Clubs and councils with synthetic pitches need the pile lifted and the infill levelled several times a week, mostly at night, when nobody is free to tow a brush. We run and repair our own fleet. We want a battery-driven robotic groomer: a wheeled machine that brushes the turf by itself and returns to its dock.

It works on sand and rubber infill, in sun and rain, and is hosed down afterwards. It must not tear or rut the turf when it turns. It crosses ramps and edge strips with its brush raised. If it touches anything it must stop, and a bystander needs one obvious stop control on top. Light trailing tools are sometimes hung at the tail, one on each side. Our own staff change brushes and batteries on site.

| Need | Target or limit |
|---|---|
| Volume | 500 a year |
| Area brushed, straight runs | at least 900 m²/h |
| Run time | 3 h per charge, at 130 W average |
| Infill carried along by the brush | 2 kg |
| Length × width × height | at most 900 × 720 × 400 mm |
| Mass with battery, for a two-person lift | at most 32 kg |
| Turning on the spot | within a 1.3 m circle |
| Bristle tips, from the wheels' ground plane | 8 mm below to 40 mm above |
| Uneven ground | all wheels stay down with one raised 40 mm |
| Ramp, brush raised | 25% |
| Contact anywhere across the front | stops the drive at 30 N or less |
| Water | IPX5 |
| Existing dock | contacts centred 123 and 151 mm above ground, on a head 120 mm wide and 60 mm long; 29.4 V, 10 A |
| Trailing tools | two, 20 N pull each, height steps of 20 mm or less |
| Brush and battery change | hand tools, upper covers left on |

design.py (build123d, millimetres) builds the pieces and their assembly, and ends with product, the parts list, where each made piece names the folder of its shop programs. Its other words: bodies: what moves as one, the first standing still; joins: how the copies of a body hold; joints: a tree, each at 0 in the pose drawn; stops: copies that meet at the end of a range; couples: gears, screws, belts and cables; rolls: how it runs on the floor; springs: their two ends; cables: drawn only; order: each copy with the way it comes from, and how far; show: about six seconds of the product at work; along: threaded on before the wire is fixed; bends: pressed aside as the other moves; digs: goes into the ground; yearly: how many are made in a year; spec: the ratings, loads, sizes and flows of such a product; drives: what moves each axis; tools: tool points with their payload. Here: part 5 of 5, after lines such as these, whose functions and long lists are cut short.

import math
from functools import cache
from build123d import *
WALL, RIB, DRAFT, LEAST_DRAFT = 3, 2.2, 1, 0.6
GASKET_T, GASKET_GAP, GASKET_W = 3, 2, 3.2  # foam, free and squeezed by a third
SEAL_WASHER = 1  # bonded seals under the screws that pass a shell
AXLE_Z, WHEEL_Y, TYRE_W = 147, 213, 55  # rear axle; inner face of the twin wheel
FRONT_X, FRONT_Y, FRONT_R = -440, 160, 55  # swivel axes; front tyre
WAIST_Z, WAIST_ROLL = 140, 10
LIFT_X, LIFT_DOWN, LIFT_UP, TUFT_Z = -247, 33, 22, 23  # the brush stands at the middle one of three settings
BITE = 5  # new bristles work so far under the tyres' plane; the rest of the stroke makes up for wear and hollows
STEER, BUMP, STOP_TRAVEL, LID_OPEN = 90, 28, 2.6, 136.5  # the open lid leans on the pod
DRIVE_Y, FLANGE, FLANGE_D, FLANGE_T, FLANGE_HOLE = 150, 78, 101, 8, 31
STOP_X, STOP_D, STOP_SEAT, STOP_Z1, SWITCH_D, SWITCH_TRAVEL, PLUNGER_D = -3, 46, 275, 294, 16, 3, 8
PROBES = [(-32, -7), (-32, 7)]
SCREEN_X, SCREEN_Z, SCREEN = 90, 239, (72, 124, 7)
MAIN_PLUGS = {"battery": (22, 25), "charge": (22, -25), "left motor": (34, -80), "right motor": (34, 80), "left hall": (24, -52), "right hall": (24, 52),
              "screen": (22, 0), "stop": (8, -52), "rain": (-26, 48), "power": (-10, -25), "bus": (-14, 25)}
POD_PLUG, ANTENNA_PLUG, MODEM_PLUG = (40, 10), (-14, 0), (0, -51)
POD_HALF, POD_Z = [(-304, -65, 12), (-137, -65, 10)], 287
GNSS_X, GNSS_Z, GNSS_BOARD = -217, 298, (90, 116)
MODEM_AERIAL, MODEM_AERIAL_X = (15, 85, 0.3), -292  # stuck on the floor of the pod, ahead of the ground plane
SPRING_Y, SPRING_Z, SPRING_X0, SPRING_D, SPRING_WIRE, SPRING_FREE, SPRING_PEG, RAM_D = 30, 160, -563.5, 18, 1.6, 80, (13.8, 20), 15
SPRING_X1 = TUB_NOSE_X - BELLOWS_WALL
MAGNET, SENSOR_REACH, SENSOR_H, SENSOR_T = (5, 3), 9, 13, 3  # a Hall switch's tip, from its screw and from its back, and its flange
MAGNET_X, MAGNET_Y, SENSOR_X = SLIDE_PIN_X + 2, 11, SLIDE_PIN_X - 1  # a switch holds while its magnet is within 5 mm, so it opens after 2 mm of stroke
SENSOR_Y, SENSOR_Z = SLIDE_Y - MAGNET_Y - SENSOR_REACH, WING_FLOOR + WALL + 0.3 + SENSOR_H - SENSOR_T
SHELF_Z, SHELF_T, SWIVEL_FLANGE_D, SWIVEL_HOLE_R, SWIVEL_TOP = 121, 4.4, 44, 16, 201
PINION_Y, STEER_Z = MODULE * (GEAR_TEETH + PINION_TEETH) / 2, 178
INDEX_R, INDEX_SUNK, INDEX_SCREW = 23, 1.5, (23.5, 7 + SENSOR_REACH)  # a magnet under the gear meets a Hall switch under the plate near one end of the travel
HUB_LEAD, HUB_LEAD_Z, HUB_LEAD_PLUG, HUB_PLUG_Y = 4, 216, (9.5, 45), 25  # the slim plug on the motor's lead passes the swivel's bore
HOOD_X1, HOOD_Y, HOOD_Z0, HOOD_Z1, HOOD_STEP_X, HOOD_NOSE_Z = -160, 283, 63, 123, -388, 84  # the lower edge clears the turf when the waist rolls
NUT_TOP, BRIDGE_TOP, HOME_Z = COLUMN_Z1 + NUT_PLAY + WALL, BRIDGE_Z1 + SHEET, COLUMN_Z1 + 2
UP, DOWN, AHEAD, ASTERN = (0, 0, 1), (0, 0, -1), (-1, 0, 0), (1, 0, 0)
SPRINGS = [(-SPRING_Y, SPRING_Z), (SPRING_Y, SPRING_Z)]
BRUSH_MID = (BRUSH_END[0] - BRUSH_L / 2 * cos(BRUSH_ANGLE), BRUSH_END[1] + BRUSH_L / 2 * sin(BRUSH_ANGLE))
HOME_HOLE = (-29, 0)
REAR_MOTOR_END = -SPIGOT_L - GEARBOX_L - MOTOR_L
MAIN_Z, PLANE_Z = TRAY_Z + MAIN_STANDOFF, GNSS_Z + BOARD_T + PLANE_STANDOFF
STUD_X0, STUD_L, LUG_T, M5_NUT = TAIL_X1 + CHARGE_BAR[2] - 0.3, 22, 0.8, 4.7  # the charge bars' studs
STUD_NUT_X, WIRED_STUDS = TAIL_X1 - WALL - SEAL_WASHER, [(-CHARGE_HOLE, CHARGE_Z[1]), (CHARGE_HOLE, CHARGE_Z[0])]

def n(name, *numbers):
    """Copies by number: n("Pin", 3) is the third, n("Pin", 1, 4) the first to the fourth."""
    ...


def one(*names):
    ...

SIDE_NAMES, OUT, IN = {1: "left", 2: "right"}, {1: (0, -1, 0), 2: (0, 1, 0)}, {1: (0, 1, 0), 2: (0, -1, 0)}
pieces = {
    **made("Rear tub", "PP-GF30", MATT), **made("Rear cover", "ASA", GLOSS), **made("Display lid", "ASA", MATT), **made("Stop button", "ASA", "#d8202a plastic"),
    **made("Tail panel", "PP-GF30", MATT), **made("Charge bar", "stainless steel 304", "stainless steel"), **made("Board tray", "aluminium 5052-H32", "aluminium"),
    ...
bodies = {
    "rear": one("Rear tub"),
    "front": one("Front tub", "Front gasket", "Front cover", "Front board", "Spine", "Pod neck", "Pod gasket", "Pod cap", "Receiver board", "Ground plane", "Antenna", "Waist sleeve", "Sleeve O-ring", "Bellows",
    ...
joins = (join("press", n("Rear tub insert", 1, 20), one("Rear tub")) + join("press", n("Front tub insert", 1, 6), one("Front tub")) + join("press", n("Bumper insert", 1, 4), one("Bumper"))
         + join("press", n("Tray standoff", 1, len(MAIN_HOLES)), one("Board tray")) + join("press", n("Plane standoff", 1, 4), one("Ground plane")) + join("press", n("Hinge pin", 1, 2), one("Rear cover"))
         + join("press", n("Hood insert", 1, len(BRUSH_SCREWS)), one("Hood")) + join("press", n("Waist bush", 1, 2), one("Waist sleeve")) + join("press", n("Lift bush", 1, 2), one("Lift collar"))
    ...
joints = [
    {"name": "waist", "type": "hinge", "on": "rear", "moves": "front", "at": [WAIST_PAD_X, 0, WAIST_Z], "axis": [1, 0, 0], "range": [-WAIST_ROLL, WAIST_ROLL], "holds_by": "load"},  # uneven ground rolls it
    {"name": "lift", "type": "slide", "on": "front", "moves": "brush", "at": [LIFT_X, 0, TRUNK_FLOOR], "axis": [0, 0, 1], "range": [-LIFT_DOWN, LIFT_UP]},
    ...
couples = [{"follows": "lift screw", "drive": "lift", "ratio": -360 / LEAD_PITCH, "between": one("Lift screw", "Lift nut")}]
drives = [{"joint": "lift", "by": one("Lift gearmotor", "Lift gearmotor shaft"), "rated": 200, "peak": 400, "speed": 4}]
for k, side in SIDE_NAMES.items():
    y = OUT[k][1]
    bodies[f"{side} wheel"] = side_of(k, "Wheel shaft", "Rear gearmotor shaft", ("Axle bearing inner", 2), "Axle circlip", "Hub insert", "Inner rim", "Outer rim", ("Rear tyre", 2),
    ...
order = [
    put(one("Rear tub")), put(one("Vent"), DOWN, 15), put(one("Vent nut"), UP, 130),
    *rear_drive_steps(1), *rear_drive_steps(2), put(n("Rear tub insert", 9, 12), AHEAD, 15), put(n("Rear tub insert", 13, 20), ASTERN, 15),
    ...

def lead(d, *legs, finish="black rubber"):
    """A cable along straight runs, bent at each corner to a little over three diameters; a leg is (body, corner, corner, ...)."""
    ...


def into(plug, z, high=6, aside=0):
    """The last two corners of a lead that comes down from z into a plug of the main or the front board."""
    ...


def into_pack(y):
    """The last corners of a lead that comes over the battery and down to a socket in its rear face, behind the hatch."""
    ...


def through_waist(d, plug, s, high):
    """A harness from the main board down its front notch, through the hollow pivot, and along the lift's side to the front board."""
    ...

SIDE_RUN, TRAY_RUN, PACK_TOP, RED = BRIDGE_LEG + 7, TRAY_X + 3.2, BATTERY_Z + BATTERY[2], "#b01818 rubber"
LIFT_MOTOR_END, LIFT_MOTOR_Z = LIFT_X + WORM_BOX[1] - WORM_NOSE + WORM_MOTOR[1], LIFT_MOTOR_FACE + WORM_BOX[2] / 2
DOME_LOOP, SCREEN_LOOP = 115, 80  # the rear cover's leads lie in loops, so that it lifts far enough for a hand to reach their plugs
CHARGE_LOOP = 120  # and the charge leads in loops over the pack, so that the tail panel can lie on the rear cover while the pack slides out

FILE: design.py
cables = [
    through_waist(5, "power", -1, 9), through_waist(4, "bus", 1, 6),
    lead(3.5, ("rear", (SCREEN_X, 0, SCREEN_Z + GASKET_GAP - 7), (SCREEN_X, 0, 220), (SCREEN_X, -SCREEN_LOOP, 220), (60, -SCREEN_LOOP, 220), (60, 0, 220), (46, 0, 231), *into(("main", "screen"), 231))),
    lead(3, ("rear", (STOP_X, 0, STOP_SEAT - 26), (STOP_X, 0, 238), (STOP_X, -DOME_LOOP, 238), (20, -DOME_LOOP, 238), *into(("main", "stop"), 238))),
    lead(2.5, ("rear", (SCREEN_X + 5.5, 0, SCREEN_Z + GASKET_GAP - 7), (SCREEN_X + 5.5, 0, 205), (SCREEN_X + 5.5, SCREEN_LOOP, 205), (120, SCREEN_LOOP, 205), (120, 10, 205),
               (145, 10, PACK_TOP + 10), *into_pack(10))),
    *(lead(1.6, ("rear", (x, y, STOP_SEAT + SEAL_WASHER - 10), (x, y, z), (x, DOME_LOOP, z), (-16, DOME_LOOP, z), *into(("main", "rain"), z, aside=aside))) for (x, y), z, aside in zip(PROBES, (246, 252), (1, -1))),
    lead(3.5, ("front", (LIFT_MOTOR_END, -6, LIFT_MOTOR_Z), (-159, -6, LIFT_MOTOR_Z), (-159, -6, 220), (-180, -SIDE_RUN, 220), (-288, -SIDE_RUN, 220), *into(("front", "lift"), 220))),
    lead(2.5, ("front", (LIFT_X + HOME_HOLE[0] - 4.5, 0, BRIDGE_TOP + 1.5), (-291, 0, BRIDGE_TOP + 1.5), (-291, 0, 222), *into(("front", "home"), 222))),
    lead(3.5, ("front", (GNSS_X + GNSS_BOARD[0] / 2 - 1, POD_PLUG[1], GNSS_Z + 4), (-159, POD_PLUG[1], GNSS_Z + 4), (-159, POD_PLUG[1], 220), (-180, SIDE_RUN, 220), (-288, SIDE_RUN, 220), *into(("front", "pod"), 220))),
    lead(1.2, ("front", (GNSS_X, 0, PLANE_Z), (GNSS_X, 0, GNSS_Z + 3), (GNSS_X + ANTENNA_PLUG[0], 0, GNSS_Z + 3))),
    lead(1.2, ("front", (MODEM_AERIAL_X, -38, POD_Z + WALL + MODEM_AERIAL[2]), (MODEM_AERIAL_X, -38, GNSS_Z + 3), (GNSS_X - 36, -47, GNSS_Z + 3), (GNSS_X + MODEM_PLUG[0], MODEM_PLUG[1], GNSS_Z + 3))),
]
for s, finish, (bar_y, bar_z) in zip((-1, 1), (RED, "black rubber"), WIRED_STUDS):
    y, top = MAIN_PLUGS["battery"][1] + 3.6 * s, PACK_TOP + 10
    cables.append(lead(3.5, ("rear", *into_pack(y)[::-1], (140, y, top), (TRAY_RUN, y, top), (TRAY_RUN, y, 239), *into(("main", "battery"), 239, 14, 3.6 * s)), finish=finish))
    y = MAIN_PLUGS["charge"][1] + 2.5 * s
    aft, fore, aside = 165 - 2.5 * s, 137 + 2.5 * s, 2.5 * s - CHARGE_LOOP  # one loop lies within the other
    cables.append(lead(3.5, ("rear", (STUD_X0 - STUD_L, bar_y, bar_z), (188, bar_y, bar_z), (188, y, top - 5), (aft, y, top), (aft, aside, top), (fore, aside, top), (fore, y, top), (TRAY_RUN, y, top), (TRAY_RUN, y, 233),
                             *into(("main", "charge"), 233, 9, 2.5 * s)), finish=finish))
for k, side in SIDE_NAMES.items():
    s, end = OUT[k][1], DRIVE_Y + REAR_MOTOR_END
    in_line = (FRONT_X, s * (FRONT_Y - HUB_PLUG_Y - HUB_LEAD_PLUG[1] / 2), HUB_LEAD_Z)
    cables += [
        lead(4.5, ("rear", (20, s * end, AXLE_Z + 4), (20, s * 11, AXLE_Z + 4), (39, s * 11, 185), (39, s * 11, 247), *into(("main", f"{side} motor"), 247, 9))),
        lead(3, ("rear", (14, s * end, AXLE_Z + 15), (14, s * 5, AXLE_Z + 15), (35, s * 5, 190), (35, s * 5, 254), *into(("main", f"{side} hall"), 254))),
        lead(HUB_LEAD, (f"{side} swivel", (FRONT_X, s * (FRONT_Y - 43), FRONT_R + 8), (FRONT_X, s * (FRONT_Y - 43), SHELF_Z - SHELF_T - 2.3), (FRONT_X, s * FRONT_Y, SHELF_Z - SHELF_T - 2.3)),
             ("front", (FRONT_X, s * FRONT_Y, HUB_LEAD_Z), in_line)),
        lead(HUB_LEAD, ("front", in_line, (FRONT_X, s * 60, HUB_LEAD_Z), *into(("front", f"{side} wheel"), HUB_LEAD_Z))),
        lead(3.5, ("front", (FRONT_X, s * 53, STEER_Z - 0.2), (FRONT_X, s * 53, 207), *into(("front", f"{side} steer"), 207))),
        lead(2.5, ("front", (SENSOR_X, s * (SENSOR_Y + SENSOR_REACH), SENSOR_Z + SENSOR_T), (SENSOR_X, s * (SENSOR_Y + SENSOR_REACH), 200), *into(("front", f"{side} bumper"), 200))),
        lead(2.5, ("front", (FRONT_X + INDEX_SCREW[0] + 4.5, s * 148, STEER_Z - 1.5), (-403, s * 148, STEER_Z - 1.5), (-403, s * 148, 203), (-417, s * 120, 203), (-417, s * 64, 203), *into(("front", f"{side} home"), 203))),
    ]

product = {
    "name": "Robotic groomer for synthetic turf",
    "yearly": 500,
    "pieces": pieces, "bodies": bodies, "joins": joins, "joints": joints, "couples": couples, "drives": drives, "order": order, "cables": cables,
    "stops": [{"joint": "waist", "at": end, "between": one("Waist sleeve", "Waist buffer")} for end in (-WAIST_ROLL, WAIST_ROLL)]  # both buffers meet their notches at once
    + [{"joint": "lift", "at": -LIFT_DOWN, "between": one("Lift bush", "Rod clip")}, {"joint": "lift", "at": LIFT_UP, "between": one("Lift nut", "Lift screw")},
       {"joint": "bumper", "at": 0, "between": one("Bumper slide", "Slide bush")}, {"joint": "bumper", "at": BUMP, "between": one("Bumper", "Front tub")},
       {"joint": "stop", "at": 0, "between": one("Stop plunger", "Stop switch")}, {"joint": "stop", "at": STOP_TRAVEL, "between": one("Stop button", "Rear cover")},
       {"joint": "lid", "at": LID_OPEN, "between": one("Display lid", "Pod cap")}],
    "springs": [{"copy": f"Bumper spring-{k}", "from": ["bumper", [SPRING_X0, y, z]], "to": ["front", [SPRING_X1, y, z]]} for k, (y, z) in enumerate(SPRINGS, 1)],
    "bends": [[copy, "Bumper-1"] for copy in one("Bellows") + n("Bumper buffer", 1, 2)],
    "digs": n("Brush", 1, 2) + one("Middle brush", "Flap"),  # bristles and flap reach into pile and infill
    "rolls": {"along": [-1, 0, 0], "wheels": [[f"{side} wheel", f"Rear tyre-{2 * k}"] for k, side in SIDE_NAMES.items()] + [[f"{side} front wheel", f"Front tyre-{k}"] for k, side in SIDE_NAMES.items()]},
    "tools": [{"on": "Hood-1", "at": [LIFT_X, 0, TUFT_Z], "payload_kg": 2}],  # infill that the brush carries along, estimated
    "show": [{"move": {"lift": -TUFT_Z - BITE}, "seconds": 1}, {"move": {"roll": 450}, "seconds": 2, "steady": True}, {"move": {"lift": LIFT_UP}, "seconds": 1},
             {"move": {"left steer": 55, "right steer": 40}, "seconds": 0.8}, {"move": {"left steer": 0, "right steer": 0, "lift": 0}, "seconds": 0.8}, {"move": {"roll": 0}, "seconds": 1.2}],
    "spec": {"size": [821, 647, None], "grams": 28000, "volts": 25.9, "watts": 130, "run_hours": 3, "ip": 5,  # IPX5
             "loads": [{"joint": "bumper", "newtons": 500}, {"on": "Hood-1", "newtons": 210, "way": list(ASTERN), "at": [HOOD_STEP_X, 0, HOOD_Z0]},  # a knock at full speed; all that the tyres can push
                       {"on": "Hood-1", "newtons": 210, "way": list(ASTERN), "at": [HOOD_X1 - 20, 20 - HOOD_Y, HOOD_Z0]},  # the hood's corner meets a post
                       {"on": "Brush-1", "newtons": 210, "way": list(ASTERN), "at": [*(round(v) for v in BRUSH_MID), TUFT_Z]},  # one brush catches a seam
                       *({"joint": f"{side} wheel", "newton_metres": 25} for side in SIDE_NAMES.values())]},
}
